We need a pocket-money toy for our spring range: a little battery pug puppy with a pink collar that walks across a table, shakes its rump and wags its tail as it goes. It's for children from about five, sold mostly at tills and in gift shops, so it has to fit a small hand. Keep it under 85 mm long, 72 mm tall and 40 g with batteries in. It should make at least 8 mm a second forward on a smooth table and also get along on a play mat, and run about an hour on one set of small batteries that any supermarket sells. One on/off switch is all the control it needs.

Children will be rough with it. They'll lean on the head with 50 N, shove the tail sideways with 20 N while holding the front, press the battery door with 30 N and jam the switch with 10 N. They'll also hold the rump still while it's running, and it should carry on when they let go. It's sold under EN 71 and EN 62115, so the batteries must stay shut in without a tool, and the door's screw mustn't come away from the door.

We expect 300,000 a year. This is a cheap product, so cost comes before almost everything except safety. It'll be made under contract by a plastics moulder who does small toys. Their toolroom won't take more than two slides in any mould, and there's no circuit-board line, just people at benches with soldering irons, so keep the wiring to a handful of joints.

## Design

**What the brief asks of the mechanism**

The toy must walk, shake and wag on very little power, and it must survive a hand that bends it the wrong way. Two load cases matter.

- Walking: 32 g is 0.31 N. With half of it on the hind paws, 24 mm from the waist, at friction 0.8, sliding them takes 0.157 × 0.8 × 24 = 3.0 mN m at the waist. Lifting a hind paw takes 0.157 N × 13 mm = 2.0 mN m.
- Abuse: 20 N on the tail, 20 mm behind the waist, is 400 mN m. That is over a hundred times the walking load, so it must not reach the gears.

**1. A trot from two rigid bodies**

Jointed legs would need at least four hinges and their links. Instead the dog is two hard bodies joined at a waist, each with two stiff legs. A plain sideways swing on four equally loaded paws only wriggles on the spot. So the rump also rolls, a quarter cycle after the swing: one hind paw carries weight and pushes while the other is swung forward, then they change over.

The swing is 10° each way. A hind paw 13 mm off the middle then moves 2 × 13 × sin 10° = 4.5 mm a stroke.

**2. Button cells and a 6 mm motor**

Two AAA cells (about 23 g) and a common 20 mm toy motor (about 17 g) use up the 40 g before there is any dog. Two LR44 cells weigh 3.8 g and give 3 V. They can feed a 6 × 12 mm coreless motor at 60 mA. The cells lie face to face in the belly, low and near the waist, because the big head already loads the forelegs.

**3. 64:1 on two axes**

Three stages of 8:32 teeth, module 0.3, bring 15,000 rpm down to 234 rpm, or 3.9 swings a second. Two stages of 8:64 would need 19.2 mm wheels on shafts 10.8 mm apart, 30 mm high in all. The waist is 25.4 mm high.

- Available: 0.06 mN m × 64 × 0.6 efficiency = 2.3 mN m at the crank.
- Needed: 3.0 × 2.15/12.2 for the swing plus 2.0 × 0.113 rad for the roll = 0.76 mN m. I allow double for the tail and friction.

Pinion and compound gears are nylon; the crank gear is acetal.

**4. One crank pin for both motions**

The 2 mm pin runs 2.15 mm off its axis, 12.2 mm behind the waist. Its sideways travel in an upright slot swings the yoke. Its vertical travel in a second slot, slanted 22°, rolls the rocker about an axle 6 mm above the crank. The slot is slanted only below z = 25.1. At the bottom the pin then gives 0.87/8.15 = 6.1° of roll, and at the top 0.44/3.85 = 6.6°, so both sides nearly match. A second motor would add current and wires.

**5. Slots that give way**

With rigid slots, 400 mN m over 12.2 mm puts 33 N on the pin. That is 111 MPa at its root, and it breaks. So each slot is the pair of legs of a 0.4 mm wire spring, preloaded to 4.3 N mm against a stop.

- In the walk they stand fast. The swing spring opens at 6.4 mN m or more at the waist, against 3.0; the roll spring at 4.3, against 2.0.
- Under a hand they open until the shells meet, at about 12° of swing. The side rib of one rear shell, left or right by the way it is bent, then bears in a notch of the front body's ball: 400/10.1 = 40 N on the edge of its 1.3 mm wall, about 2.5 mm², or 16 MPa.
- If the rump is held while the motor runs, the pin drags an open leg forward. Ramps on the yoke and bent toes on the roll spring let the legs find their stops again.

Cross ribs in grooves of the ball take a pull or push after 0.45 mm of play.

**6. A tail that wags for nothing**

The tail turns on a post at x = 20. Its forked lever straddles a pin of the gear case at x = 14.4, so the swing itself wags the tail 23° each way. The lever is clipped on a flat and slips if the tail is twisted.

**7. Skin, paws and head**

Body, legs, head and tail are hollow ABS halves with 1.3 mm walls, meeting in bonded seams. The legs have separate inner covers, so that they can be hollow too. TPU pads with raked ribs give the paws grip. The head closes round a 9 mm lipped neck stub, and the stretched collar hides the joint.

**Making it**

- All plastic pieces are injection moulded; 300,000 a year spreads the cost of the tools. The four body shells need two slides each, for toes and soles. Each ear and the yoke need one.
- Ears and pads are TPU, the collar TPE, the eyes SAN, the tail lever acetal.
- Springs are wound from spring steel wire. Cell contacts are stamped from stainless spring strip and nickel plated.
- Bought: motor, slide switch, capacitor, cells, two dowels, two 1.4 × 10 case screws, and the M2 door screw with its nut and retaining washer.
- Three leads make the whole circuit, with six soldered ends. A 100 nF capacitor sits across the motor. Everything electrical is in the front body, so no wire flexes.

**Putting it together**

1. The left case half lies open as a nest. Crank, second gear, motor, switch and door nut go in sideways, and two screws close the right half.
2. Springs and rocker go on the yoke. The yoke slides in from behind, and the waist pin is pressed up from below.
3. Solder the leads, try the direction, and bond the front shells round the drive.
4. Put the left rear shell on the rocker, hook the tail's fork on its pin, and close the right shell.
5. Close the head round its stub, which shuts in the ears. Fit cells, door and collar.

Only the cells can be serviced; the bonded body is not meant to be opened.

**Check against the brief**

- Length under 85 mm: met, 77 mm. Height under 72 mm: met, 65 mm.
- Mass under 40 g: about 32 g, an estimate; to be weighed.
- 8 mm a second: to be tested. Without slip it would be 4.5 × 7.8 strokes = 35 mm/s. Play and spring take about half the roll and the paws slip, so I expect 12 to 15, and about 9 at the worst tolerances.
- Play mat: to be tested.
- One hour: to be tested. 120 mAh at 60 mA is two hours on paper, but cells this small give less at that drain. The cell maker's discharge curve must show the 60 mAh that an hour takes, or the motor's current must come down.
- Head, 50 N: to be tested. At the nose, 23 mm ahead, the hollow stub sees 1,150 N mm, or 23 MPa; the head's thin floor and the bonds are not worked out, and must be before the moulds are cut.
- Tail, 20 N: to be tested. The post sees 25 MPa and the side rib 16 MPa; how much the yoke carries before the shells meet is still open. So is the roll, 20 N × 13.4 mm = 268 mN m about the axle; both must be worked out before release.
- Door, 30 N: to be tested. The push goes through a rib to the cells and on to the roof of their bay.
- Switch, 10 N: to be tested. The switch's own stop is reached 0.25 mm before the slider meets the shell, so its 1.5 mm knob takes the push first. Its maker must confirm 10 N, or the slot must be shortened so that the shell takes it.
- Held rump: to be tested. The pin then has to open the springs at every turn, so holding it long drains the cells faster.
- EN 71 and EN 62115: to be tested. The door needs a screwdriver and keeps its screw.
- One switch, common LR44 cells, two slides at most and few solder joints (six lead ends and the capacitor's two legs): met.
- Cost: not costed, so still open. The hollow, sculpted dog takes 30 different moulded pieces; tools, parts and bench work must be priced, and the buyer asked for a target. If it is too dear, pieces must be merged.

design.py (build123d, millimetres) builds the pieces and their assembly, and ends with product, the parts list, where each made piece names the folder of its shop programs. Its other words: bodies: what moves as one, the first standing still; joins: how the copies of a body hold; joints: a tree, each at 0 in the pose drawn; holds_by: the pair that keeps a setting, or hand, or load; flexible: thin and springy; couples: gears, screws, belts and cables; followers: pushed along until they touch; cables: drawn only; order: each copy with the way it comes from, and how far; show: about six seconds of the product at work; pushed: stays until it is moved on; yearly: how many are made in a year; spec: the ratings, loads, sizes and flows of such a product; drives: what moves each axis; balances: it walks, flies, swims or balances. Part 1 of 2:

FILE: design.py
"""Walking toy pug: one motor swings and rolls the rump, and the dog trots."""

import math
from bisect import bisect
from functools import cache
from itertools import accumulate

from build123d import *

# The dog faces -x, its left side is -y, and the waist axis stands at x = y = 0.

# Mouldings: head, tail and both bodies are hollow halves that meet in a seam
WALL = 1.3
DRAFT = 1
SEAM = 0.08
FIT = 0.05  # each side of a bonded peg, tab or plug
PEG_D, SMALL_PEG_D, PEG_L, BOSS_D = 1.6, 1.2, 2, 3.6
SCREW_D, PILOT_D, CLEAR_D, SCREW_HEAD_D = 1.4, 1.1, 1.5, 2.7  # thread-forming screws

# Legs: sections (z, x from, x to, y from, y to), the middle of the paw, the side and top of the cleft between
# the two legs, and the seam of the inner cover (x, z)
FORE = dict(
    rows=((0, -25.5, -15.8, 9, 17.3), (6, -24.8, -14.5, 7.6, 17.4), (12, -23.6, -13.7, 6.2, 17.4), (18, -23.8, -13.2, 4.5, 16.6),
          (24, -24.3, -12.6, 3, 15), (30, -23.6, -12.2, 1.7, 13), (36, -22.4, -12, 1, 10.4)),
    paw=(-24, 13), belly=12.6, cleft=(-1, 15.5), splay=6,
    seam=((-26.9, 2), (-28, 3.4), (-26.8, 5.1), (-23.2, 6.3), (-21.8, 11.9)))
HIND = dict(
    rows=((0, 19.5, 27.5, 9.5, 17.3), (6, 19.6, 28.7, 7.6, 17.3), (12, 16, 28.2, 6.6, 17.6), (18, 10, 25, 4.8, 17.2),
          (24, 9, 23.2, 3, 16.2), (30, 9.4, 21.8, 1.6, 13.6), (36, 10.5, 19.5, 0, 10)),
    paw=(20.2, 13), belly=11.2, cleft=(1, 21), splay=5,
    seam=((16.6, 2), (15.4, 3.4), (16.6, 5.1), (20.4, 6.3), (21, 10)))
LEGS = {"fore": FORE, "hind": HIND}
TOE_PITCH = 3.7
SOLE_Z = 0.4  # the ribs of the pads stand this far out of the soles
PAD_BEHIND, PAD_L, PAD_W, PAD_H, PAD_RIBS = 1.4, 5, 6, 0.6, 5  # pads that lie on the floors of pockets in the soles

# Waist: the front body ends in a ball, and the rim of the rear body laps over it
WAIST_Z, BALL_R, BALL_H = 23.6, 11.5, 12.7
SOCKET_R, SOCKET_H = 12.85, 13.45  # wide enough for the roll, which moves the rim sideways
RIM_X, RIM_LEAN = -1.4, 9
BALL_END_X = 5
# Stops between the shells take a pull, a push or a twist of the waist, while its two springs open: two cross ribs of the
# rear body (x, z of the tip, z of the root) in grooves of the ball, and a rib in a notch on each side
CROSS_RIBS, CROSS_RIB_T, STOP_PLAY, TIP_PLAY, GROOVE_WALL = ((0.2, 35.45, 40), (3.4, 12.8, 8)), 1.5, 0.45, 0.3, 0.95
STOP_RIB_X, STOP_RIB_Y, STOP_RIB_T = (4, 8.5), 9, 1.8
FRONT_PEGS = ((-26.2, 22), (-14.4, 35.6))
REAR_PEGS = ((11, 38.2), (22.4, 23), (16.8, 14.2))

# Neck, collar and head; the head's sizes are taken from the foot of its own axis
NECK_AT, NECK_TILT = (-21.8, 0, 34.4), 29
HEAD_AT, HEAD_TILT = (-23.2, 0, 35), 13
STUB_D, STUB_LIP_D, HEAD_FLOOR_Z, HEAD_FLOOR_T = 9, 12, 3.3, 1
HEAD_PEGS = ((0, 28.2), (13.6, 11), (-13.6, 11))
COLLAR_W, COLLAR_T = 4.8, 1.1
COLLAR_LOW, COLLAR_TOP = (12.4, 13.7), (11.3, 13.2)  # half axes inside
BUCKLE_AT, BUCKLE_L, BUCKLE_W, BUCKLE_BAR = 180, 7.4, 6.2, 1.1
KEEPER_AT, KEEPER_L, KEEPER_H, KEEPER_STITCH_PITCH = 108, 2.4, 0.45, 0.9
COLLAR_HOLES, COLLAR_HOLE_D, STITCHES = (150, 117, 84), 1.7, 40
EYEBALL_AT, EYEBALL_R, LID_T = (-7, 7.8, 16.6), 7, 0.25
EYE_OUTLINE = ((8.2, 21.1), (6.3, 19.8), (5.7, 17.4), (7.1, 15), (10, 13.9), (12.3, 14.6), (13.1, 16.4), (12.6, 18.6), (10.8, 20.5))
EYE_SEAT_X, EYE_FLANGE = -8.6, 0.9
NOSE_OUTLINE = ((0, 18.8), (1.9, 18.6), (2.8, 17.4), (2.2, 16), (1, 15.1), (0, 14.1))
NOSE_SEAT_X, NOSE_H, NOSE_Z = -17.2, 2.8, 17
NOSE_PEG_Z, NOSE_PEG_D, NOSE_STAKE_D, NOSE_STAKE_H = 16.4, 2, 3.2, 0.8  # the peg is heat-staked inside the face
MUZZLE_Z = 13
NOSTRIL = ((0.5, (1.9, 17.4, -0.7), (1.3, 16.6, -0.8), (0.8, 15.7, -0.3)),)
# Folds and wrinkles of the face: width, then three points (y, z, height) of a curve
WRINKLES = (
    (0.6, (0, 12.1, -0.6), (4, 7.9, -0.9), (8, 5.4, -0.7)),  # lip
    (0.6, (8, 5.4, -0.7), (9.6, 5.2, -0.6), (11.3, 5.9, -0.2)),  # corner of the mouth
    (1.9, (1.6, 13.5, 0.2), (5.8, 9.2, 0.6), (10.3, 7.2, 1.2)),  # jowl
    (0.5, (0, 14.8, -0.4), (0, 13.4, -0.5), (0, 12.1, -0.4)),  # cleft under the nose
    (0.6, (0, 20.1, -0.4), (2.8, 19.1, -0.5), (5.2, 15.9, -0.3)),  # fold over the nose
    (0.8, (5.2, 15.9, -0.3), (9.4, 11.6, -0.7), (12, 7.4, -0.7)),  # fold along the muzzle
    (1.3, (3.8, 20.4, -0.3), (5.2, 22.8, -0.7), (8.4, 23.8, -0.2)),  # hollow under the brow
    (1.1, (3.6, 24.2, 0.2), (7.2, 25.6, 0.6), (11.6, 23.6, 0.3)),  # brow
    (0.5, (8.4, 13.4, -0.1), (11.2, 12.7, -0.4), (13.4, 14.2, -0.2)),  # under the eye
    (0.6, (0, 20.8, -0.2), (0, 24, -0.5), (0, 27.8, -0.7)),  # furrow
    (1.2, (1.7, 20.6, 0.6), (2.1, 23.8, 0.8), (4.8, 26, 0.6)),  # frown
    (0.7, (0.8, 25.6, -0.1), (4.3, 27.7, -0.8), (11, 25.8, -0.2)),  # over the brow
    (0.6, (0.6, 28.4, -0.2), (3, 29.5, -0.8), (6.3, 29.2, -0.2)),  # forehead
    (0.5, (6.8, 21.9, -0.1), (10.4, 22, -0.5), (13.6, 18.9, -0.1)),  # eyelid
)
# Ear: a flat leaf (along the fold, down the flap), folded over
EAR_AT, EAR_ALONG, EAR_OUT = (-5.8, 13.5, 27.9), (0.95, 0.22, -0.23), (-0.13, 0.93, 0.35)
EAR_OUTLINE = ((6.2, 10.5), (8.4, 9.2), (11.2, 5.4), (13.5, 1.8), (13.8, -1.5), (12.8, -4.8), (10.6, -9.2), (4.2, -9.6), (0.7, -7.3), (-0.8, -4.6),
               (-0.6, -2), (-0.2, 0.7), (0.8, 5.2), (3.2, 9.2))
EAR_T, EAR_BEND_R, EAR_FOLD, EAR_DISH = 1.7, 1.8, 73, 0.55  # the flap is dished inside a rolled rim
# The ear's tab slides into a slot in the back of the head, its foot under a flat seat, and the face shuts it in
EAR_TAB_AT, EAR_TAB_LEAN, EAR_TAB_SLOPE = (2.5, 11.9, 26.4), 40, 12  # on the skin
EAR_TAB_L, EAR_TAB_T, EAR_TAB_H, EAR_SEAT, EAR_FOOT_W, EAR_FOOT_T = 4.1, 1.6, 1.1, 1.8, 4, 1.2

# Tail: its stalk runs on as a post, with one bearing under the skin and one in a shelf; heights are from TAIL_AT
TAIL_AT, TAIL_TURN = (20, 0, 37.5), 48
STALK_D = 4.4
TAIL_FLANGE_D, TAIL_FLANGE_T, TAIL_POST_D, TAIL_SPIGOT_D, TAIL_SHELF = 5.4, 0.9, 3.7, 2.2, (-11.2, -9.9)
TAIL_PEGS = ((1.2, 5.6),)
DIMPLE_BEAD_AT, DIMPLE_BEAD_D = (-3.3, 0.9), 2.8  # a bead inside the rump backs the dimple under the curl
# A pin on a finger of the gear case stands in the fork of the tail's lever, so the swing of the rump wags it
TAIL_PIN_X, TAIL_PIN_D, TAIL_PIN_Z, FINGER_W, FINGER_Z = 14.4, 2, 33.2, 1.4, (34.9, 35.9)
LEVER_Z, LEVER_T, LEVER_L, FORK_ROOT, FORK_W, PRONG_W = -4.7, 1.2, 7.6, 4.1, 2.3, 1
# The pin ends well over rocker and coils, which rise when the back is pressed. The prongs reach up to it, and the
# front of the upper bearing is stepped up to let them pass
PRONG_RISE, PRONG_RISE_X, BEARING_FRONT_X, BEARING_STEP_X = 0.4, -4.8, -3.4, -1.8
JAW_T, JAW_GRIP, JAW_MOUTH, DETENT = 0.7, 0.2, 3.8, 0.2

# Gears: three stages of 8 to 32 on two axes, 64 to 1
MODULE, PINION_TEETH, WHEEL_TEETH, SHIFT, BACKLASH = 0.3, 8, 32, 0.3, 0.03
CENTRES = MODULE * (PINION_TEETH + WHEEL_TEETH) / 2
CRANK_Z = 24
MOTOR_Z = CRANK_Z + CENTRES
GEAR_PIN_D, GEAR_PIN_X, GEAR_PIN_L, WAIST_PIN_D, WAIST_PIN_L, WAIST_PIN_Z = 1, 0.7, 8, 1.5, 6, 14.5
RUN, CLOSE_RUN, PRESS, PINION_PRESS = 0.1, 0.06, 0.04, 0.01  # on the diameter
PINION_GAP, FIRST_X, SECOND_X, CRANK_X, WHEEL_W, HUB_D, HUB_L = 0.2, 1.9, 5.2, 7, 1.15, 2.4, 0.15
TRUNNION_D, TRUNNION_L = 1.2, 0.9  # of the second gear
WELL_AT, WELL_D, WELL_H = 2.7, 1.6, 0.4  # the gates of first gear and crank lie in wells, clear of all that runs
CRANK_JOURNAL_D, CRANK_PIN_D, CRANK_PIN_END_X, THROW = 7, 2, 14.7, 2.15
CRANK_TURN = 6.5  # the crank stands so far before its dead centre, where all four paws are down
# Coreless motor 6 x 12 with a 1 mm shaft
MOTOR_D, MOTOR_L, MOTOR_X, SHAFT_D, SHAFT_L, TAG_Y, TAG_L = 6, 12, 1.4, 1, 1.8, 1.5, 2.8
SHAFT_FLAT, TERMINAL_W, TERMINAL_H, TERMINAL_L = 0.35, 4.6, 2.2, 1

# Gear case
CASE_T, SPINE_T, CASE_FLOOR_Z = 1.05, 2.4, 16.2
CHAMBER_R, CHAMBER_X, RIB_X, CHAMBER_END_X, CASE_END_X = 5.3, 1.8, (3.6, 5.1), 8.4, 9.5
# One screw ahead of the cells and one between the wheels of the lower shaft: x, z, and y where its boss is widest
CASE_SCREWS, CASE_SCREW_L, SCREW_SEAT_Y, SCREW_BOSS_D = ((-17.2, 25, 0), (5.1, 20.2, 4)), 10, 6, 3.45
CASE_PEGS, CASE_STUDS = ((-14.3, 27.3), (-6.3, 25.5)), ((-14.6, 19.6), (-6.6, 19.6))
THRUST_R, THRUST_Z = 10.25, (28, 32.6)  # a pad, round about the waist, keeps rocker and springs on their axle
LEAD_D, LEAD_AT, LEAD_POST_D = 0.6, (-12.8, 7.9, 25.55), 1.1  # two posts grip each lead beside its contact
# Bay for two LR44 cells to IEC 60086, 11.6 x 5.4
CELL_D, CELL_T, BAY_X, BAY_Z, BAY_D, BAY_Y = 11.6, 5.4, -10.6, 19.5, 12, 6.3
CASE_Y = BAY_Y + CASE_T
CONTACT_T, CONTACT_W, CONTACT_TAG_W, CONTACT_BEND_R = 0.12, 3.6, 1.6, 0.75
CONTACT_TOP, CONTACT_PEG, CONTACT_ROOT, CONTACT_CROWN, CONTACT_TIP, CONTACT_TAG_L = 5.7, 3.7, 2.5, -2.8, -4, 2.6  # from the cells' axis
CONTACT_TRAVEL = 0.65  # the cells press each leaf back by so much; the thinnest LR44 still by 0.25
CONTACT_PEG_D, STAKE_D, STAKE_H = 1.5, 2.4, 0.6
DOOR_X, DOOR_Y, DOOR_BOSS_Z, LEDGE_Z = (-16.5, -0.2), 5.8, 14.4, 14.2
DOOR_WALL, DOOR_SEAT_T, HOOK_W, HOOK_T = 2, 1.7, 6, 1.3
# The door's M2 screw runs in an ISO 4032 nut between the case halves. It is free of it after 1.8 mm, and slides 7.4
# before its thread meets the washer that keeps it in the door
DOOR_SCREW_X, DOOR_SCREW_D, DOOR_SCREW_L, DOOR_THREAD_L, DOOR_SHANK_D, DOOR_HEAD_D, DOOR_HOLE_D = -3, 2, 12, 3, 1.5, 3.5, 2.2
NUT_Z, NUT_AF, NUT_T, NUT_BOSS_Y = 22.9, 4, 1.6, 3.5
KEEP_D, KEEP_BORE, KEEP_T, KEEP_Z = 3.6, 1.55, 0.2, 14.1
# Slide switch 8.5 x 3.6 x 3.6
SWITCH_X, SWITCH_Z, SWITCH_L, SWITCH_W, SWITCH_TRAVEL, SWITCH_PITCH, KNOB_W, KNOB_L = -19.9, 16.8, 8.5, 3.6, 2, 2.5, 1.5, 3
SWITCH_PIN_L = 2.6
SLIDER_L, SLIDER_W, SLIDER_Z = 3.4, 3.2, 10.3
SLIDER_OVERTRAVEL = 0.25

# Yoke and rocker
EYE_D, YOKE_Z, ARM_T, UPRIGHT_X, UPRIGHT_W, KNEE_X, KNEE_Z = 3.4, (15.5, 17.5), 1.8, (16.3, 17.8), 4.6, 14, 18.3
ROLL_Z, AXLE_D, SLEEVE_D, SLEEVE_X, ROCKER_T, ROCKER_W = 30, 2.4, 4.3, (10.35, 14.6), 1.1, 4
WING_Y, TONGUE_W, TONGUE_L = 6.2, 3, 3.5  # the wings' shoulders centre the rump
# The crank pin works between the legs of two wire springs, which are its slots. Their legs press on a stop with 4.3 N mm,
# so they stand fast while the dog walks, and open by up to 55 degrees when the rump is bent, twisted or knocked:
# 8.2 N mm and 1400 MPa in the wire, 4 N and 15 MPa on the pin, 2 N on the teeth
WIRE_D, COILS, COIL_PITCH, WIRE_BEND_R, PRELOAD = 0.4, 4, 0.42, 0.8, 60  # the preload in degrees
ARM, ROLL_ARM, SLOT_W, STOP_W = 12.2, 12.7, 2.16, 2.27  # x of the swing spring's and the roll spring's legs
JOGGLE_Z, KINK_Z, SLOT_SLANT, LEG_RAKE = 27.2, 25.1, 22, 0.5
SWING_LEG_Z, ROLL_STOP_Z, ROLL_STOP_H = 17.5, 19.6, 1.1
# The crank pin drags an open leg forward. Ramps on the yoke's stop lead the swing spring's legs back to their place,
# and the roll spring's legs end in toes that lie along the rocker's stop
RAMP_L, RAMP_ANGLE, RAMP_NOSE, ROLL_TOES = 1.6, 18, 0.3, (1.7, 2.4)  # the toes of the near and the far leg
ROLL = 6.5  # each way, by the slanted slot; play and spring take up about half of it, and the paws see the rest
OVERRUN = 2  # from the end of the swing to the stops
SWING = math.degrees(math.asin(THROW * math.cos(math.radians(CRANK_TURN)) / ARM))
TAIL_WAG = math.degrees(math.atan2(TAIL_PIN_X * math.sin(math.radians(SWING)), TAIL_AT[0] - TAIL_PIN_X * math.cos(math.radians(SWING))))  # each way
COIL_R = (SLEEVE_D + CLOSE_RUN + WIRE_D) / 2
ROCKER_X = (UPRIGHT_X[0] - FIT - ROCKER_T, UPRIGHT_X[0] - FIT)
WING_X = (SLEEVE_X[1], ROCKER_X[1])
SIDES = {"right": 1, "left": -1}


def sin(a):
    return math.sin(math.radians(a))


def cos(a):
    return math.cos(math.radians(a))


def tan(a):
    return math.tan(math.radians(a))


# Sculpting. A form gives the distance of a point from its surface, negative inside; forms are
# blended into one, and its sections are lofted.


def merge(a, b, blend):
    near = max(blend - abs(a - b), 0)
    return min(a, b) - (near**3 / (6 * blend**2) if near else 0)


def common(a, b, blend):
    return -merge(-a, -b, blend)


def clay(*masses):
    """Masses (blend, form), each blended into those before it; a negative blend scoops it out."""

    def form(x, y, z):
        d = 99
        for blend, mass in masses:
            d = merge(d, mass(x, y, z), blend) if blend >= 0 else common(d, -mass(x, y, z), -blend)
        return d

    return form


def egg(centre, radii, tilt=0, full=2, ahead=0):
    """An ellipsoid, squarer if full is over 2; ahead draws its front half out into a barrel of that length."""
    (cx, cy, cz), (a, b, c), co, si = centre, radii, cos(tilt), sin(tilt)

    def form(x, y, z):
        u, w = (x - cx) * co + (z - cz) * si, (z - cz) * co - (x - cx) * si
        p, q, r = (u / ahead) ** 2 if ahead and u < 0 else abs(u) / a, abs(y - cy) / b, abs(w) / c
        k = (p**full + q**full + r**full) ** (1 / full) + 1e-9
        return (k - 1) / (math.hypot((p / k) ** (full - 1) / a, (q / k) ** (full - 1) / b, (r / k) ** (full - 1) / c) + 1e-9)

    return form


def limb(start, start_r, end, end_r):
    """A cone with a ball at each end."""
    length = math.dist(start, end)
    (ux, uy, uz), slope = ((b - a) / length for a, b in zip(start, end)), (end_r - start_r) / length

    def form(x, y, z):
        x, y, z = x - start[0], y - start[1], z - start[2]
        along = x * ux + y * uy + z * uz
        across = math.sqrt(max(x * x + y * y + z * z - along * along, 0))
        t = min(max(along + across * slope / math.sqrt(1 - slope * slope), 0), length)
        return math.hypot(along - t, across) - start_r - slope * t

    return form


def column(leg, shank=True, bridge=True):
    """A leg through elliptic sections, which sinks into the body at its top. The bridge runs from it to the
    middle of the body and arches over the belly line, so that the half body draws from its mould."""
    rows, belly, (cleft_side, cleft_z) = leg["rows"], leg["belly"], leg["cleft"]
    weights = [1 / math.prod(r[0] - other[0] for other in rows if other is not r) for r in rows]

    def form(x, y, z):
        share = [w / (min(max(z, rows[0][0]), rows[-1][0]) + 1e-7 - r[0]) for w, r in zip(weights, rows)]
        x0, x1, y0, y1 = (sum(s * r[i] for s, r in zip(share, rows)) / sum(share) for i in (1, 2, 3, 4))
        a, b = (x1 - x0) / 2, (y1 - y0) / 2
        p, q, sunk = (x - x0 - a) / a, (y - y0 - b) / b, max(z - 26.5, 0) ** 3 / 60
        oval = lambda q: ((k := math.hypot(p, q) + 1e-9) - 1) * k / (math.hypot(p / a, q / b) + 1e-9) + sunk
        if not bridge:
            return oval(q)
        cleft = 0.025 * min(max(cleft_z - z, 0), 8) * min(max(p * cleft_side, 0), 1)
        if not shank:
            return common(oval(max(q, 0)) + cleft * (y0 + b) + 0.02 * y, belly + 0.03 * y - z, 3)
        across = common(oval(max(q, 0)) + (0.02 - cleft) * min(q * b, 0), belly - 0.03 * y - z, 3)
        return merge(oval(q), across, min(max(belly + 2.5 - z, 0), 3) * min(max(-q, 0), 1))

    return form


def under(form, depth):
    """What lies deeper than depth under the surface of a form."""

    def inner(x, y, z):
        d = form(x, y, z)
        slope = math.hypot(form(x + 0.3, y, z) - form(x - 0.3, y, z), form(x, y + 0.3, z) - form(x, y - 0.3, z), form(x, y, z + 0.3) - form(x, y, z - 0.3)) / 0.6
        return d + depth * (0.3 + 0.7 * slope)

    return inner


def beyond(plane):
    """All that lies on the side to which the plane's normal points."""
    (ox, oy, oz), (nx, ny, nz) = plane.origin, plane.z_dir
    return lambda x, y, z: (ox - x) * nx + (oy - y) * ny + (oz - z) * nz


def relief(strokes):
    """The height over (y, z) of soft ridges and grooves, alike on both sides."""
    dabs = []
    for width, *points in strokes:
        length = math.dist(points[0][:2], points[1][:2]) + math.dist(points[1][:2], points[2][:2])
        count = math.ceil(1.5 * length / width)
        for t in (i / count for i in range(count + 1)):
            y, z, high = (a * (1 - t) * (1 - 2 * t) + 4 * b * t * (1 - t) + c * t * (2 * t - 1) for a, b, c in zip(*points))
            dabs.append((y, z, width**2, high * length / count / width / math.sqrt(math.pi)))
    return lambda y, z: sum(high * math.exp(-((abs(y) - u) ** 2 + (z - v) ** 2) / spread) for u, v, spread, high in dabs)


def profile(form, foot, out, up, poles, count, first_step):
    """Points along the form's outline from pole to pole, in the half plane that stands out from its axis."""
    foot, out, up, step = tuple(foot), tuple(out), tuple(up), 0.4
    place = lambda r, h: tuple(f + r * o + h * u for f, o, u in zip(foot, out, up))

    def settle(r, h):
        for _ in range(5):
            d = form(*place(r, h))
            dr, dh = (form(*place(r + 1e-4, h)) - d) * 1e4, (form(*place(r, h + 1e-4)) - d) * 1e4
            slope = math.hypot(dr, dh)
            r, h = r - d * dr / slope**2, h - d * dh / slope**2
            if abs(d) < 0.01:
                break
        return r, h, -dh / slope, dr / slope

    line, end = [settle(0.2, poles[0])], settle(0.2, poles[1])
    while math.dist(line[-1][:2], end[:2]) > 1.2 * step and len(line) < 500:
        r, h, dr, dh = line[-1]
        line.append(settle(r + step * dr, h + step * dh))
    line = [p[:2] for p in (*line, end)]
    run = [0, *accumulate(map(math.dist, line, line[1:]))]
    even, points = first_step * count or run[-1], []
    for t in (j / count for j in range(count + 1)):
        s = even * t + (run[-1] - even) * t**3
        k = min(bisect(run, s), len(run) - 1)
        points.append(place(*settle(*(a + (b - a) * (s - run[k - 1]) / (run[k] - run[k - 1]) for a, b in zip(line[k - 1], line[k])))[:2]))
    return points


def sections(form, foot, top, start, around, count, first_step=0):
    """Closed sections of a form, ring after ring round the axis through two points inside it."""
    foot, up = Vector(foot), (Vector(top) - Vector(foot)).normalized()
    first = (Vector(start) - up * Vector(start).dot(up)).normalized()
    poles = []
    for h, way in ((0, -1), ((Vector(top) - foot).length, 1)):
        while (d := form(*(foot + up * h))) < -1e-4:
            h -= way * max(d, -1) / 2
        poles.append(h)
    outs = [first * cos(360 * i / around) + up.cross(first) * sin(360 * i / around) for i in range(around)]
    return list(zip(*(profile(form, foot, out, up, poles, count, first_step) for out in outs)))


def lofted(rings):
    """A smooth solid through rings of points; the first and the last are laid flat and close it."""
    rings = [[Vector(p) for p in ring] for ring in rings]
    for ring in (rings[0], rings[-1]):
        a, b, c = (ring[len(ring) * k // 3] for k in range(3))
        normal = (b - a).cross(c - a).normalized()
        ring[:] = [p - normal * (p - a).dot(normal) for p in ring]
    return Solid.make_loft([Wire([Edge.make_spline([*ring, ring[0]], parameters=list(range(len(ring) + 1)))]) for ring in rings])


def round_outline(points, count):
    curve = Edge.make_spline([Vector(p) for p in points], periodic=True)
    return [curve.position_at(i / count) for i in range(count)]


# Plain features


def side_plane(y):
    """A sketch plane at y with x to the right and z up; its normal is -y."""
    return Plane.XZ.offset(-y)


def post(x, z, d, y0, y1, draft=DRAFT):
    """A round boss, peg or hole along y: d across at y0, and drafted thinner toward y1 (thicker, if draft is negative)."""
    length, foot = abs(y1 - y0), Plane((x, y0, z), z_dir=(0, y1 - y0, 0))
    return Solid.make_cone(d / 2, d / 2 - length * tan(draft), length, foot) if draft else Solid.make_cylinder(d / 2, length, foot)


def block(xs, zs, y0, y1, draft=DRAFT, corner=0):
    """A rib or pocket along y, drafted in the same way."""
    with BuildPart() as part:
        for y, less in ((y0, 0), (y1, 2 * abs(y1 - y0) * tan(draft))):
            with BuildSketch(side_plane(y)), Locations((sum(xs) / 2, sum(zs) / 2)):
                size = xs[1] - xs[0] - less, zs[1] - zs[0] - less
                RectangleRounded(*size, corner) if corner else Rectangle(*size)
        loft(ruled=True)
    return part.part


def grown(span, by):
    return span[0] - by, span[1] + by


def drum(z, d, x0, x1):
    """A cylinder along x."""
    return Solid.make_cylinder(d / 2, x1 - x0, Plane((x0, 0, z), z_dir=(1, 0, 0), x_dir=(0, -1, 0)))


def on_shaft(x, z):
    return Pos(x, 0, z) * Rot(0, 90, 0)


def turned(*points):
    """The outline (r, z) turned about z."""
    with BuildPart() as part:
        with BuildSketch(Plane.XZ):
            Polygon(*points, align=None)
        revolve(axis=Axis.Z)
    return part.part


def slab(plane):
    """A large block on the side to which the plane's normal points."""
    return Solid.make_box(200, 200, 100, plane.shift_origin(plane.from_local_coords((-100, -100, 0))))


def for_side(part, side):
    """Pieces of the two sides are drawn on the right, and mirrored for the left."""
    return part if side == "right" else part.mirror(Plane.XZ)


HEAD = Pos(HEAD_AT) * Rot(0, -HEAD_TILT, 0)
NECK = Pos(NECK_AT) * Rot(0, -NECK_TILT, 0)
REAR = Rot(0, 0, -SWING)
TAIL = REAR * Pos(TAIL_AT) * Rot(0, 0, TAIL_TURN)
LEVER = REAR * Pos(TAIL_AT) * Pos(0, 0, LEVER_Z) * Rot(0, 0, -TAIL_WAG)
EAR_TAB = Pos(EAR_TAB_AT) * Rot(-EAR_TAB_LEAN, 0, 0) * Rot(0, EAR_TAB_SLOPE, 0)
DECK = Plane(NECK * Rot(-DRAFT, 0, 0))
BALL_END = Plane((BALL_END_X, 0, WAIST_Z), z_dir=(1, tan(DRAFT), tan(RIM_LEAN)))
RIM = Plane((RIM_X, 0, WAIST_Z), z_dir=(-1, tan(DRAFT), -tan(RIM_LEAN)))
LEFT_OF_MIDDLE = beyond(side_plane(-3))


# The body and its legs


def leg_masses(leg):
    x, y = leg["paw"]
    toes = [(0.9, egg((x - 1.1, y + way * TOE_PITCH, 2.8), (5.2, 2.9, 3.9), full=2.2)) for way in (1, -1)]
    return [(0, egg((x - 1.7, y, 3), (6.1, 3, 4.2), full=2.2)), *toes, (3, egg((x + 2.4, y, 2.7), (5, 5.6, 3.8))), (3, column(leg))]


TRUNK = {
    "fore": [
        (5, egg((-17.9, 0, 23.9), (11, 12.3, 10.1), full=2.3)),  # chest
        (5, egg((0, 0, WAIST_Z), (BALL_R, BALL_R, BALL_H), ahead=20)),  # ribs and ball
        (4, egg((-20, 0, 31.4), (12.1, 13.5, 11), NECK_TILT)),  # neck
    ],
    "hind": [
        (6, egg((10.4, 0, 28.4), (15, 11.9, 11.7), full=2.3)),  # rump
        (4, egg((15.8, 5.6, 29.6), (7.2, 7.2, 7.6))),  # haunch
        (2.5, egg((-2, 0, WAIST_Z), (24, 14, 14.6))),  # waist
    ],
}


@cache
def half_body(end):
    """The right half of the front or the rear body with its leg, solid."""
    leg = LEGS[end]
    open_end = [(-3, beyond(RIM.offset(0.9)))] if end == "hind" else []
    form = clay(*leg_masses(leg), *TRUNK[end], (-2.5, beyond(Plane.YX.offset(-0.1))), (-3, LEFT_OF_MIDDLE), *open_end)
    top = (-17, 4, 35) if end == "fore" else (14, -0.4, 37)
    with BuildPart() as part:
        add(lofted(sections(form, (leg["paw"][0] + 2.5, leg["paw"][1], 3), top, (0, -1, 0), 144, 102, 0.5)))
        add(slab(Plane.XZ), mode=Mode.SUBTRACT)
        add(slab(Plane.YX.offset(-SOLE_Z)), mode=Mode.SUBTRACT)
        for plane in (DECK, BALL_END) if end == "fore" else (RIM,):
            add(slab(plane), mode=Mode.SUBTRACT)
    return part.part


@cache
def body_room(end):
    leg = LEGS[end]
    room = under(clay((0, column(leg, shank=False)), *TRUNK[end]), WALL)
    if end == "fore":
        form, x = clay((0, room), (-2, beyond(DECK.offset(-WALL))), (-3, LEFT_OF_MIDDLE)), -12
    else:
        socket = egg((0, 0, WAIST_Z), (SOCKET_R, SOCKET_R, SOCKET_H), ahead=20)
        form, x = clay((0, room), (0.3, socket), (-3, beyond(RIM.offset(4))), (-3, LEFT_OF_MIDDLE)), 11
    return lofted(sections(form, (x, 0, 25), (x, 6, 25), (0, 0, 1), 90, 60))


@cache
def leg_room(end):
    leg = LEGS[end]
    (x, y), shank = leg["paw"], column(leg, bridge=False)
    form = clay((0, lambda *p: shank(*p) + WALL), (2, egg((x + 1.4, y, 3.1), (5.2, 5, 2.2), full=2.5)),
                (-1.5, beyond(Plane.XY.offset(leg["belly"] + 1.5))), (-1.5, beyond(Plane.YX)))
    return lofted(sections(form, (x + 3.5, y, 3), (x + 3.5, y - 1, 11), (1, 0, 0), 48, 48))


def cover_seat(end):
    """The widest plane of the leg, facing inward."""
    return Plane((0, LEGS[end]["paw"][1], 0), z_dir=(0, -1, -tan(LEGS[end]["splay"])))


def cover_window(end, less=0, way=1):
    """The outline of the inner leg cover, drawn through the leg with draft one way or the other."""
    seam, inside, outside = LEGS[end]["seam"], 5, 20
    back = LEGS[end]["rows"][1][2] + 3
    with BuildPart() as part:
        for y in (inside, outside):
            with BuildSketch(side_plane(y)):
                inset = less + way * (y - LEGS[end]["paw"][1]) * tan(0.6 * DRAFT)
                low, top = seam[0][1] + inset, seam[-1][1] - inset
                line = [(seam[0][0] + inset, low), *((x + inset, z) for x, z in seam[1:-1]), (seam[-1][0] + inset, top)]
                with BuildLine():
                    FilletPolyline((back, low), *line, (back, top), radius=1)
                    Line((back, top), (back, low))
                make_face()
        loft(ruled=True)
    return part.part


def cover_peg(end):
    x, z = (LEGS[end]["seam"][-1][0] + LEGS[end]["rows"][1][2]) / 2, 5.4
    return x, z, LEGS[end]["paw"][1] - z * tan(LEGS[end]["splay"])


def pad_place(end, side="right"):
    x, y = LEGS[end]["paw"]
    return Pos(x + PAD_BEHIND, SIDES[side] * y, SOLE_Z)


def pad_plug(height, grow=0):
    with BuildPart() as part:
        with BuildSketch():
            RectangleRounded(PAD_L + 2 * grow, PAD_W + 2 * grow, 0.5 + grow)
        extrude(amount=height, taper=2 * DRAFT)
    return part.part


@cache
def leg_hollow(end):
    """The window for the cover, and behind it the room in the leg with a socket for the cover's peg."""
    x, z, y = cover_peg(end)
    with BuildPart() as part:
        add(leg_room(end))
        add(post(x, z, BOSS_D - 0.2, y - 1, y + 8, -DRAFT), mode=Mode.SUBTRACT)
        add(slab(cover_seat(end)))
        add(cover_window(end), mode=Mode.INTERSECT)
        add(post(x, z, PEG_D + 2 * FIT, y - 0.5, y + 3.5, DRAFT / 2))
    return part.part


def door_opening():
    return block(DOOR_X, (8, 16), -1, DOOR_Y)


def slider_slot():
    return block((SWITCH_X - SLIDER_W / 2 - 0.15, SWITCH_X + SLIDER_W / 2 + 0.15), (8, 16), -1, (SLIDER_L + SWITCH_TRAVEL) / 2 + SLIDER_OVERTRAVEL)


def cross_rib(x, tip, root):
    return block(grown((x, x), CROSS_RIB_T / 2), sorted((tip, root)), -1, 18, -DRAFT / 2)


def cross_groove(x, tip, root, grow=0):
    """It runs right across the ball, so that the rear shells go on from the sides, and opens outward for swing and roll."""
    with BuildPart() as part:
        for y in (-1, 12):
            with BuildSketch(side_plane(y)), Locations((x, (tip + root) / 2)):
                Rectangle(CROSS_RIB_T + 2 * (STOP_PLAY + grow + y * tan(SWING)), abs(root - tip) + 2 * (TIP_PLAY + grow + y * tan(ROLL + 1)))
        loft(ruled=True)
    return part.part


def stop_rib():
    return block(STOP_RIB_X, grown((WAIST_Z, WAIST_Z), STOP_RIB_T / 2), STOP_RIB_Y, 18, -DRAFT / 2)


def stop_notch():
    """The rib meets its floor a little past the crank's swing, and its flanks a little past the roll."""
    half = STOP_RIB_T / 2 + BALL_R * sin(ROLL) + STOP_PLAY
    return block((STOP_RIB_X[0], 15), grown((WAIST_Z, WAIST_Z), half), STOP_RIB_Y - 2, 40, -DRAFT / 2).rotate(Axis.Z, SWING + OVERRUN)


def tail_socket():
    """Room for flange and lever, the upper bearing, and the dimple under the curl."""
    pocket, journal = STALK_D / 2 + JAW_T + RUN, STALK_D / 2 + RUN
    floor, roof = LEVER_Z - TAIL_FLANGE_T - 0.3, LEVER_Z + LEVER_T + RUN
    return Pos(TAIL_AT) * turned((0, floor - 0.05), (pocket, floor), (pocket, roof), (journal, roof), (journal, -0.5),
                                 (journal + 0.5, 0.4), (journal + 1.7, 1.45), (journal + 3.7, 4), (0, 4))


def tail_step():
    """The lower bearing, with a lead-in along the seam."""
    (x, _, z), (low, high), r = TAIL_AT, TAIL_SHELF, TAIL_SPIGOT_D / 2 + RUN
    with BuildPart() as hole:
        with BuildSketch(Plane.XY.offset(z + low - 0.5)), Locations((x, 0)):
            Circle(r)
            Trapezoid(2 * r + 0.3, 0.6, 60, align=(Align.CENTER, Align.MIN))
        extrude(amount=high - low + 1)
    return hole.part


@cache
def front_half():
    floor_top, lip = HEAD_FLOOR_Z + HEAD_FLOOR_T + FIT, (STUB_LIP_D - STUB_D) / 2
    with BuildPart() as stub:  # the floor of the face hooks under its lip
        add(turned((0, floor_top), (STUB_D / 2, floor_top), (STUB_LIP_D / 2, floor_top + lip * tan(3)), (STUB_LIP_D / 2, floor_top + 1.1), (0, floor_top + 1.3)))
        add(slab(Plane.YZ.offset(-0.3)), mode=Mode.SUBTRACT)
        add(turned((0, -2.6), (STUB_D / 2, -2.6), (STUB_D / 2, floor_top + 1.3), (0, floor_top + 1.5)))
        add(slab(Plane.XZ), mode=Mode.SUBTRACT)
    with BuildPart() as room:
        add(body_room("fore"))
        add(HEAD * turned((0, -6), (STUB_D / 2 - 1.2, -6), (STUB_D / 2 - 1.2, floor_top + 0.1), (0, floor_top + 0.3)))
        bosses = [post(x, z, BOSS_D, -5, 18, -DRAFT / 2) for x, z in FRONT_PEGS]
        sockets = [post(x, z, BOSS_D, CASE_Y + FIT, 18, -DRAFT) for x, z in CASE_STUDS]
        ledge = block((SWITCH_X - 6, DOOR_X[0] + 1), (8, LEDGE_Z - 0.1), -5, 18, -DRAFT)  # for the slider and the door's hook
        backs = [cross_groove(*rib, GROOVE_WALL) for rib in CROSS_RIBS]
        add([*bosses, *sockets, ledge, *backs], mode=Mode.SUBTRACT)
    with BuildPart() as shell:
        add([half_body("fore"), HEAD * stub.part])
        stud_holes = [post(x, z, PEG_D + 2 * FIT, CASE_Y, CASE_Y + PEG_L + 0.5) for x, z in CASE_STUDS]
        add([room.part, leg_hollow("fore"), pad_place("fore") * pad_plug(PAD_H), door_opening(), slider_slot(), *stud_holes], mode=Mode.SUBTRACT)
        add([*(cross_groove(*rib) for rib in CROSS_RIBS), stop_notch()], mode=Mode.SUBTRACT)
    return shell.part


@cache
def rear_half():
    (tail_x, _, tail_z), tongue_z = TAIL_AT, grown((ROLL_Z, ROLL_Z), TONGUE_W / 2)
    with BuildPart() as room:
        add(body_room("hind"))
        bosses = [post(x, z, SMALL_PEG_D + 2, -5, 18, -DRAFT / 2) for x, z in REAR_PEGS]
        socket = block(grown(WING_X, 1.2), grown(tongue_z, 1.2), WING_Y, 18, -DRAFT / 2, 0.6)
        tail_bearing = [block((tail_x + x, tail_x + 6), (tail_z + LEVER_Z + LEVER_T + 2.5 * RUN + rise, tail_z + 5), -5, 18, -DRAFT / 2)
                        for x, rise in ((BEARING_FRONT_X, PRONG_RISE), (BEARING_STEP_X, 0))]
        bead = post(tail_x + DIMPLE_BEAD_AT[0], tail_z + DIMPLE_BEAD_AT[1], DIMPLE_BEAD_D, -5, 18, -DRAFT / 2)
        shelf = block((UPRIGHT_X[1] + 0.3, tail_x + 8), grown([tail_z + z for z in TAIL_SHELF], -0.05), -5, 18, -DRAFT / 2)
        add([*bosses, socket, *tail_bearing, bead, shelf, *(cross_rib(*rib) for rib in CROSS_RIBS), stop_rib()], mode=Mode.SUBTRACT)
    with BuildPart() as shell:
        add(half_body("hind"))
        tongue_slot = block(grown(WING_X, FIT), grown(tongue_z, FIT), WING_Y, WING_Y + TONGUE_L + 0.5, DRAFT / 2)
        add([room.part, leg_hollow("hind"), pad_place("hind") * pad_plug(PAD_H), tongue_slot, tail_socket(), tail_step()], mode=Mode.SUBTRACT)
    return shell.part


def pegged(half, places, side, d=PEG_D):
    """The left half gets pegs, and the right one their holes."""
    with BuildPart() as part:
        add(half)
        if side == "left":
            add([post(x, z, d, 0, -PEG_L) for x, z in places])
        else:
            add([post(x, z, d + 2 * FIT, 0, PEG_L + 1.5, 0) for x, z in places], mode=Mode.SUBTRACT)
    return for_side(part.part, side)


@cache
def leg_cover(end):
    (x, z, y), seam, rim = cover_peg(end), LEGS[end]["seam"], 1.15
    with BuildPart() as tray:
        add(block((seam[-1][0] + rim, x + 8), (seam[0][1] + rim, seam[-1][1] - rim), y + 1, y - 8, corner=0.5))
        add(block((seam[2][0] + 0.7, x), (seam[0][1] + rim + 0.1, seam[2][1] - 0.8), y + 1, y - 8, corner=0.3))
        add(leg_room(end), mode=Mode.INTERSECT)
    with BuildPart() as cover:
        add(cover_window(end, SEAM, -1) & slab(cover_seat(end).offset(FIT)))
        add(tray.part, mode=Mode.SUBTRACT)
        add(post(x, z, PEG_D - 0.05, y + PEG_L, y - 8, -DRAFT / 2))
        add(half_body(end), mode=Mode.INTERSECT)
    return cover.part


def make_left_front_shell():
    return pegged(front_half(), FRONT_PEGS, "left")


def make_right_front_shell():
    return pegged(front_half(), FRONT_PEGS, "right")


def make_left_rear_shell():
    return pegged(rear_half(), REAR_PEGS, "left", SMALL_PEG_D)


def make_right_rear_shell():
    return pegged(rear_half(), REAR_PEGS, "right", SMALL_PEG_D)


def make_left_foreleg_cover():
    return for_side(leg_cover("fore"), "left")


def make_right_foreleg_cover():
    return for_side(leg_cover("fore"), "right")


def make_left_hind_leg_cover():
    return for_side(leg_cover("hind"), "left")


def make_right_hind_leg_cover():
    return for_side(leg_cover("hind"), "right")


def make_sole_pad():
    """It grips a table, and its ribs lean backward to bite into a mat."""
    pitch = PAD_L / PAD_RIBS
    with BuildPart() as pad:
        add(pad_plug(PAD_H, -FIT))
        with BuildSketch(Plane.XZ), GridLocations(pitch - 0.05, 0, PAD_RIBS, 1):
            Polygon((-pitch / 2 + 0.05, 0), (pitch / 2 - 0.35, -SOLE_Z), (pitch / 2 - 0.05, -SOLE_Z), (pitch / 2 - 0.05, 0), align=None)
        extrude(amount=PAD_W / 2 - 0.6, both=True)
    return pad.part


# The head

SKULL = [
    (0, egg((-0.3, 0, 17.4), (14.6, 15.8, 13.1), -14, full=2.25)),
    (5, egg((-1.8, 0, 9.1), (14.8, 15.6, 8.8), full=2.2)),  # cheeks
    (4, egg((0.6, 0, -0.6), (10.9, 13.1, 10), 10)),  # neck
]
BROW_AND_MUZZLE = [
    (5, egg((-9.4, 7.4, 20.7), (4.1, 5.8, 4.8), -13)),  # brow
    (4, egg((-9.5, 9.5, 13.7), (4.2, 4.3, 4.5))),  # cheekbone
    (2.5, egg((-13, 0, 7.4), (6.6, 8, 5), -8)),  # chin
    (2.5, limb((-15.2, 0.3, 14.2), 4.1, (-14.4, 5.7, 10.1), 4.3)),  # upper lip
    (1.5, egg((-14, 0, 16.4), (3.9, 4.2, 3.4))),  # bridge of the nose
    (-2.2, egg((-16, 8.8, 18.6), (4.6, 4.6, 5.2))),  # eye socket
]
EYELID = (1.5, egg(EYEBALL_AT, (EYEBALL_R + LID_T,) * 3))
NECK_JOINT = Plane(HEAD.inverse() * NECK * Pos(0, 0, FIT) * Rot(180, 0, 0))


def both_sides(form):
    return lambda x, y, z: form(x, math.hypot(y, 0.5), z)


@cache
def head_solid():
    form, height = clay((0, both_sides(clay(*SKULL, *BROW_AND_MUZZLE, EYELID))), (-2, beyond(NECK_JOINT.offset(2)))), relief(WRINKLES)
    rings = sections(form, (-10, 0, NOSE_Z), (5, 0, NOSE_Z), (0, 0, -1), 168, 102, 0.34)
    with BuildPart() as head:
        add(lofted([[(x - height(y, z) if x < 0 else x, y, z) for x, y, z in ring] for ring in rings]))
        add(slab(NECK_JOINT), mode=Mode.SUBTRACT)
    return head.part


def eye_prism(grow, x0, x1, draft=2 * DRAFT):
    """The opening of the right eye, which widens toward the inside of the head."""
    middle = sum(map(Vector, EYE_OUTLINE), Vector()) / len(EYE_OUTLINE)
    spread = lambda p, x: p + (p - middle).normalized() * (grow + (x - EYEBALL_AT[0] + 4) * tan(draft))
    with BuildPart() as part:
        for x in (x0, x1):
            with BuildSketch(Plane.YZ.offset(x)):
                with BuildLine():
                    Spline([spread(Vector(p), x) for p in EYE_OUTLINE], periodic=True)
                make_face()
        loft(ruled=True)
    return part.part


def nose_outline(scale_by):
    points = round_outline([*NOSE_OUTLINE, *((-y, z) for y, z in NOSE_OUTLINE[-2:0:-1])], 72)
    return [(p.X * scale_by, NOSE_Z + (p.Y - NOSE_Z) * scale_by) for p in points]


def along_head(y, z, d, x0, x1, draft=DRAFT):
    """A boss, peg or hole along the head's x, drafted like a post."""
    return post(y, z, d, -x0, -x1, draft).rotate(Axis.Z, 90)

@cache
def head_room():
    """The room in the head, less the floor that grips the neck stub."""
    room = under(both_sides(clay(*SKULL, *BROW_AND_MUZZLE)), WALL)
    behind_wrinkles = lambda x, y, z: room(min(x, 1.035 * x), y, z)
    inside = clay((0, behind_wrinkles), (-2, beyond(NECK_JOINT.offset(3))))
    hole, reach = STUB_D / 2 + FIT, 25
    rise, top = (reach - hole) * tan(1.5 * DRAFT), HEAD_FLOOR_Z + HEAD_FLOOR_T
    with BuildPart() as part:
        add(lofted(sections(inside, (-10, 0, MUZZLE_Z), (5, 0, MUZZLE_Z), (0, 0, 1), 80, 72)))
        add(turned((hole, HEAD_FLOOR_Z), (reach, HEAD_FLOOR_Z - rise), (reach, top + rise), (hole, top)).rotate(Axis.Z, 30), mode=Mode.SUBTRACT)
    return part.part


def ear_slot():
    """The slot for the right ear's tab, which widens toward the rim of the back of the head."""
    with BuildPart() as part:
        for x, more in ((EAR_TAB_L / 2 + FIT, 0), (-EAR_TAB_L, 3 * EAR_TAB_L * tan(DRAFT / 2))):
            with BuildSketch(Plane(EAR_TAB * Plane.YZ.offset(x).location)), Locations((0, -EAR_SEAT / 2)):
                Rectangle(EAR_TAB_T + 2 * FIT + more, EAR_SEAT + 2)
        loft(ruled=True)
    return part.part


def ear_seat():
    return EAR_TAB * Box(4 * EAR_TAB_L, EAR_FOOT_W + 0.4, EAR_SEAT, align=(Align.CENTER, Align.CENTER, Align.MAX))


def make_face_shell():
    with BuildPart() as room:
        add(head_room())
        add([along_head(y, z, BOSS_D, 1, -16, -DRAFT / 2) for y, z in HEAD_PEGS], mode=Mode.SUBTRACT)
        add([for_side(eye_prism(1.1, -20, EYE_SEAT_X, -DRAFT), side) for side in SIDES], mode=Mode.SUBTRACT)
        add(along_head(0, NOSE_PEG_Z, 7.6, NOSE_SEAT_X + WALL, -22, -DRAFT), mode=Mode.SUBTRACT)
        add(along_head(0, NOSE_PEG_Z, NOSE_STAKE_D + 0.6, NOSE_SEAT_X + WALL, -10, -DRAFT))  # for the staking tool
    with BuildPart() as face:
        add(head_solid())
        add(slab(Plane.YZ), mode=Mode.SUBTRACT)
        add(room.part, mode=Mode.SUBTRACT)
        add([for_side(eye_prism(0, -16, -4), side) for side in SIDES], mode=Mode.SUBTRACT)
        add(lofted([[(x, y, z) for y, z in nose_outline(k)] for x, k in ((NOSE_SEAT_X, 1.02), (NOSE_SEAT_X - 6, 1.06))]), mode=Mode.SUBTRACT)
        add(along_head(0, NOSE_PEG_Z, NOSE_PEG_D + 2 * FIT, NOSE_SEAT_X - 1, NOSE_SEAT_X + 3), mode=Mode.SUBTRACT)
        add([along_head(y, z, PEG_D, 0, PEG_L) for y, z in HEAD_PEGS])
    return face.part


def make_back_of_head():
    with BuildPart() as room:
        add(head_room())
        add([along_head(y, z, BOSS_D, -1, 16, -DRAFT / 2) for y, z in HEAD_PEGS], mode=Mode.SUBTRACT)
        add([for_side(ear_seat(), side) for side in SIDES], mode=Mode.SUBTRACT)
    with BuildPart() as back:
        add(head_solid())
        add(slab(Plane.ZY), mode=Mode.SUBTRACT)
        add(room.part, mode=Mode.SUBTRACT)
        add([for_side(ear_slot(), side) for side in SIDES], mode=Mode.SUBTRACT)
        add([along_head(y, z, PEG_D + 2 * FIT, 0, PEG_L + 1) for y, z in HEAD_PEGS], mode=Mode.SUBTRACT)
    return back.part


def eyeball(r):
    return Solid.make_sphere(r, Plane(EYEBALL_AT, x_dir=(1, 0, 0), z_dir=(0, 0, 1)), -90, 90)


def eye(side):
    """A hollow dome, pushed in from behind until its flange meets the seat."""
    with BuildPart() as plug:
        add(eye_prism(EYE_FLANGE, EYE_SEAT_X, EYE_SEAT_X + EYE_FLANGE))
        add(slab(Plane.ZX.offset(10.5)), mode=Mode.SUBTRACT)
        add(eye_prism(-FIT, -16, EYE_SEAT_X + EYE_FLANGE) & eyeball(EYEBALL_R))
        add(eye_prism(-1.2, -16, EYE_SEAT_X + 2) & eyeball(EYEBALL_R - 1.2), mode=Mode.SUBTRACT)
    return for_side(plug.part, side)


def make_left_eye():
    return eye("left")


def make_right_eye():
    return eye("right")


def make_nose(staked=True):
    height, rings, inside = relief(NOSTRIL), [], NOSE_SEAT_X + WALL
    for a in (*range(0, 86, 5), 89):
        size = cos(a) ** 0.55 * (1 - 0.03 * sin(a))
        rings.append([(NOSE_SEAT_X - NOSE_H * sin(a) - height(y, z) * sin(a) ** 2, y, z) for y, z in nose_outline(size)])
    with BuildPart() as nose:
        add(lofted(rings))
        add(along_head(0, NOSE_PEG_Z, NOSE_PEG_D, NOSE_SEAT_X, inside + (0 if staked else NOSE_STAKE_H * (NOSE_STAKE_D / NOSE_PEG_D) ** 2), DRAFT / 2))
        if staked:
            add(along_head(0, NOSE_PEG_Z, NOSE_STAKE_D, inside, inside + NOSE_STAKE_H, 0))
    return nose.part


def ear(side):
    frame = Plane(EAR_AT, x_dir=Vector(EAR_ALONG) - Vector(EAR_OUT) * (Vector(EAR_ALONG).dot(Vector(EAR_OUT)) / Vector(EAR_OUT).length ** 2), z_dir=EAR_OUT)

    def folded(p, height):
        a = min(math.degrees(max(-p.Y, 0) / EAR_BEND_R), EAR_FOLD)
        straight, r = -p.Y - math.radians(a) * EAR_BEND_R, EAR_BEND_R + height
        return frame.from_local_coords((p.X, -(r * sin(a) + straight * cos(a)), r * cos(a) - EAR_BEND_R - straight * sin(a)))

    middle, half = Vector(7, 1.5), EAR_T / 2
    inset = lambda p, by: p - (p - middle).normalized() * by
    outline = round_outline(EAR_OUTLINE, 96)
    ease = lambda t: (1 - cos(180 * min(max(t, 0), 1))) / 2
    face = lambda height, dish: [[folded(q := middle + (inset(p, half) - middle) * (k / 15), height - dish * ease((15 - k) / 4) * ease(q.Y / 3)) for p in outline]
                                 for k in (0.3, *range(1, 15))]
    edge = [[folded(inset(p, half * (1 - sin(a))), half * cos(a)) for p in outline] for a in range(0, 181, 30)]
    with BuildPart() as leaf:
        add(lofted([*face(half, EAR_DISH), *edge, *face(-half, 0)[::-1]]))
        add(head_solid(), mode=Mode.SUBTRACT)
        with BuildSketch(Plane(EAR_TAB).offset(-EAR_SEAT - FIT)):
            Rectangle(EAR_TAB_L, EAR_TAB_T)
        extrude(amount=EAR_SEAT + FIT + EAR_TAB_H)
        with BuildSketch(Plane(EAR_TAB).offset(-EAR_SEAT - FIT)):
            Rectangle(EAR_TAB_L, EAR_FOOT_W)
        extrude(amount=-EAR_FOOT_T)
    return for_side(leaf.part, side)


def make_left_ear():
    return ear("left")


def make_right_ear():
    return ear("right")


def band(proud, width, edge=0.35):
    """The collar's cone, standing proud of the neck by so much, with broken edges."""
    with BuildPart() as part:
        for z, less in ((-width / 2, edge), (-width / 2 + edge, 0), (width / 2 - edge, 0), (width / 2, edge))[:: 1 if edge else 3]:
            with BuildSketch(Plane.XY.offset(z)):
                Ellipse(*((low + top) / 2 + (top - low) * z / COLLAR_W + proud - less for low, top in zip(COLLAR_LOW, COLLAR_TOP)))
        loft(ruled=True)
    return part.part


def on_collar(angle, z=0):
    """A plane on the outside of the collar, x along it; the angle runs from the nape over the right side."""
    (a, lean_a), (b, lean_b) = (((low + top) / 2 + (top - low) * z / COLLAR_W + COLLAR_T, (top - low) / COLLAR_W) for low, top in zip(COLLAR_LOW, COLLAR_TOP))
    along, up = Vector(-a * sin(angle), b * cos(angle), 0), Vector(lean_a * cos(angle), lean_b * sin(angle), 1)
    return Plane((a * cos(angle), b * sin(angle), z), x_dir=along, z_dir=along.cross(up))


def make_collar():
    """A soft ring that stretches over the head, with buckle, keeper, holes and stitches moulded on."""
    with BuildPart() as buckle:
        with BuildSketch(on_collar(BUCKLE_AT)):
            RectangleRounded(BUCKLE_L, BUCKLE_W, 1.6)
            with Locations((-BUCKLE_BAR, 0)):  # the strap lies over the far bar
                RectangleRounded(BUCKLE_L, BUCKLE_W - 2 * BUCKLE_BAR, 1, mode=Mode.SUBTRACT)
            with Locations((1.4, 0)):
                SlotOverall(3.6, 1)  # prong
        extrude(amount=4, both=True)
        add(band(COLLAR_T + 0.6, BUCKLE_W + 1), mode=Mode.INTERSECT)
    with BuildPart() as keeper:
        with BuildSketch(on_collar(KEEPER_AT)):
            Rectangle(KEEPER_L, 2 * COLLAR_W)
        extrude(amount=3, both=True)
        add(band(COLLAR_T + KEEPER_H, COLLAR_W + 0.5), mode=Mode.INTERSECT)
        with Locations([on_collar(KEEPER_AT, way * KEEPER_STITCH_PITCH / 2).offset(KEEPER_H) for way in (1, -1)]):
            Box(KEEPER_L - 0.8, 0.3, 0.24)
    seam = [a for a in range(0, 360, 360 // STITCHES) if abs(a - BUCKLE_AT) > 17 and abs(a - KEEPER_AT) > 8]
    with BuildPart() as collar:
        add(band(COLLAR_T, COLLAR_W))
        add([buckle.part, keeper.part])
        add(band(0, 2 * COLLAR_W, 0), mode=Mode.SUBTRACT)
        with Locations([on_collar(a, way * (COLLAR_W / 2 - 0.85)) for a in seam for way in (1, -1)]):
            Box(1.2, 0.3, 0.2)
        with Locations([on_collar(a) for a in COLLAR_HOLES]):
            Cylinder(COLLAR_HOLE_D / 2, 0.44, mode=Mode.SUBTRACT)
    return collar.part


# The tail

CURL = clay((0, egg((-1.4, 0, 5.9), (5.8, 4.7, 4.1), -12)), (2.5, egg((-5.2, 0, 6.3), (3.3, 3.1, 3.1))), (2.5, egg((1.2, 0, 4.2), (3.8, 4.4, 3.6))),
            (1.5, limb((0, 0, -1), STALK_D / 2 - 0.3, (0, 0, 2), STALK_D / 2)),
            (-2.5, both_sides(limb((-1.8, 6.2, 5), 1.9, (-3.6, 4.4, 1.2), 1.6))))  # the eye of the curl


def tail_half(side):
    """A hollow curl on a solid post. The lever sits over the flange, and a flat there clocks it."""
    r, flange, post_r, spigot, (low, high) = STALK_D / 2, TAIL_FLANGE_D / 2, TAIL_POST_D / 2, TAIL_SPIGOT_D / 2, TAIL_SHELF
    under_flange = LEVER_Z - TAIL_FLANGE_T
    with BuildPart() as room:
        add(lofted(sections(clay((0, under(CURL, WALL)), (-1.5, beyond(Plane.YX.offset(-1.8)))), (-2, -1, 5.5), (-2, 1, 5.5), (0, 0, 1), 40, 30)))
        add([post(x, z, BOSS_D - 0.2, -4, 6, -DRAFT / 2) for x, z in TAIL_PEGS], mode=Mode.SUBTRACT)
    with BuildPart() as half:
        add(turned((0, low), (spigot - 0.2, low), (spigot, low + 0.2), (spigot, high + RUN), (post_r - 0.2, high + RUN), (post_r, under_flange - 0.3),
                   (post_r + 0.3, under_flange), (flange, under_flange), (flange, LEVER_Z), (r, LEVER_Z), (r, 2.2), (0, 2.2)))
        with BuildSketch(Plane.XZ):
            Polygon((-flange, LEVER_Z), (DETENT - r, LEVER_Z), (DETENT - r, LEVER_Z + LEVER_T), (-flange, LEVER_Z + LEVER_T + 1), align=None)
        extrude(amount=r, both=True, mode=Mode.SUBTRACT)
        add(lofted(sections(CURL, (0, 0, 2), (-0.5, -0.8, 7), (0, -1, 0), 56, 48)))
        add(slab(Plane.XZ), mode=Mode.SUBTRACT)
        add(room.part, mode=Mode.SUBTRACT)
    return pegged(half.part, TAIL_PEGS, side)


def make_left_tail_half():
    return tail_half("left")


def make_right_tail_half():
    return tail_half("right")


def make_tail_lever():
    """Its jaws clip on the tail's post, a flat on a flat: if the tail is twisted they ride off it, and click back after a turn."""
    bore = (STALK_D - JAW_GRIP) / 2
    with BuildPart() as lever:
        with BuildSketch():
            Circle(bore + JAW_T)
            Rectangle(FORK_ROOT, 2 * PRONG_W, align=(Align.MAX, Align.CENTER))
            with Locations((-LEVER_L, 0)):
                RectangleRounded(LEVER_L - FORK_ROOT + PRONG_W, FORK_W + 2 * PRONG_W, 0.4, align=(Align.MIN, Align.CENTER))
                RectangleRounded(2 * (LEVER_L - FORK_ROOT), FORK_W, 0.4, mode=Mode.SUBTRACT)
            Circle(bore, mode=Mode.SUBTRACT)
            with PolarLocations(bore - DETENT, 1, 180 + TAIL_TURN + TAIL_WAG):
                Rectangle(2 * DETENT, 2, align=(Align.MIN, Align.CENTER))
            with Locations((math.sqrt(bore**2 - (JAW_MOUTH / 2) ** 2) + 1, 0)):  # the mouth, with its lead-in
                Trapezoid(JAW_MOUTH + 4 * tan(15), 2, 75, rotation=90, mode=Mode.SUBTRACT)
        extrude(amount=LEVER_T + PRONG_RISE)
        with Locations((PRONG_RISE_X, 0, LEVER_T)):
            Box(2 * LEVER_L, LEVER_L, PRONG_RISE, align=(Align.MIN, Align.CENTER, Align.MIN), mode=Mode.SUBTRACT)
    return lever.part


# The drive; gears stand on z = 0 about their own axes


def teeth(count, shift, turn=0):
    """Involute teeth of 20 degrees."""
    pitch = MODULE * count / 2
    base, root, tip = pitch * cos(20), pitch - MODULE * (1.25 - shift), pitch + MODULE * (0.9 + shift)
    involute = lambda r: math.tan(a := math.acos(min(base / r, 1))) - a
    half = lambda r: math.degrees((MODULE * (math.pi / 2 + 2 * shift * tan(20)) - BACKLASH) / (2 * pitch) + involute(pitch) - involute(r))
    radii = [base + (tip - base) * (k / 4) ** 1.5 for k in range(5)]
    with BuildSketch() as sketch:
        with BuildLine():
            for middle in ((k + turn) * 360 / count for k in range(count)):
                at = lambda r, way, step=0: (r * cos(a := middle + step + way * half(r)), r * sin(a))
                for way in (1, -1):
                    Spline([at(r, way) for r in radii])
                Line(at(tip, -1), at(tip, 1))
                Polyline(at(base, 1), at(root, 1), at(root, -1, 360 / count), at(base, -1, 360 / count))
        make_face()
    return sketch.sketch


def make_pinion():
    with BuildPart() as pinion:
        extrude(teeth(PINION_TEETH, SHIFT), SHAFT_L - PINION_GAP, dir=(0, 0, 1))
        with BuildSketch():  # the flat of the motor shaft drives it, and the rib of the case keeps it in mesh
            Circle((SHAFT_D - PINION_PRESS) / 2)
            split(bisect_by=Plane.YZ.offset(SHAFT_FLAT - PINION_PRESS / 2), keep=Keep.BOTTOM)
        extrude(amount=SHAFT_L, mode=Mode.SUBTRACT)
    return pinion.part


def gate_well(z):
    return Pos(0, -WELL_AT, z) * turned((0, 0), (WELL_D / 2, 0), (WELL_D / 2 - 0.15, WELL_H), (0, WELL_H))


def compound_gear(length):
    with BuildPart() as gear:
        Cylinder(HUB_D / 2, HUB_L, align=(Align.CENTER, Align.CENTER, Align.MIN))
        extrude(Pos(0, 0, HUB_L) * teeth(WHEEL_TEETH, -SHIFT, 0.5), WHEEL_W, dir=(0, 0, 1))
        extrude(Pos(0, 0, HUB_L + WHEEL_W) * teeth(PINION_TEETH, SHIFT), length - HUB_L - WHEEL_W, dir=(0, 0, 1))
    return gear.part


def make_first_gear():
    """It runs free on the crank's pin, and its pinion keeps the crank 0.5 off the second wheel."""
    with BuildPart() as gear:
        add(compound_gear(CRANK_X - RUN - FIRST_X))
        add(gate_well(HUB_L), mode=Mode.SUBTRACT)
        Hole((GEAR_PIN_D + RUN) / 2)
    return gear.part


def make_second_gear():
    """It runs on its own trunnions, in blind seats of the rib and the back wall; its gate is on the rear one, 0.45 off the seat's floor."""
    length, r = CHAMBER_END_X - 1.5 * RUN - SECOND_X, TRUNNION_D / 2
    low, high = -TRUNNION_L, length + TRUNNION_L
    with BuildPart() as gear:
        add(compound_gear(length))
        add(turned((0, low), (r - 0.1, low), (r, low + 0.1), (r, high - 0.1), (r - 0.1, high), (0, high)))
    return gear.part
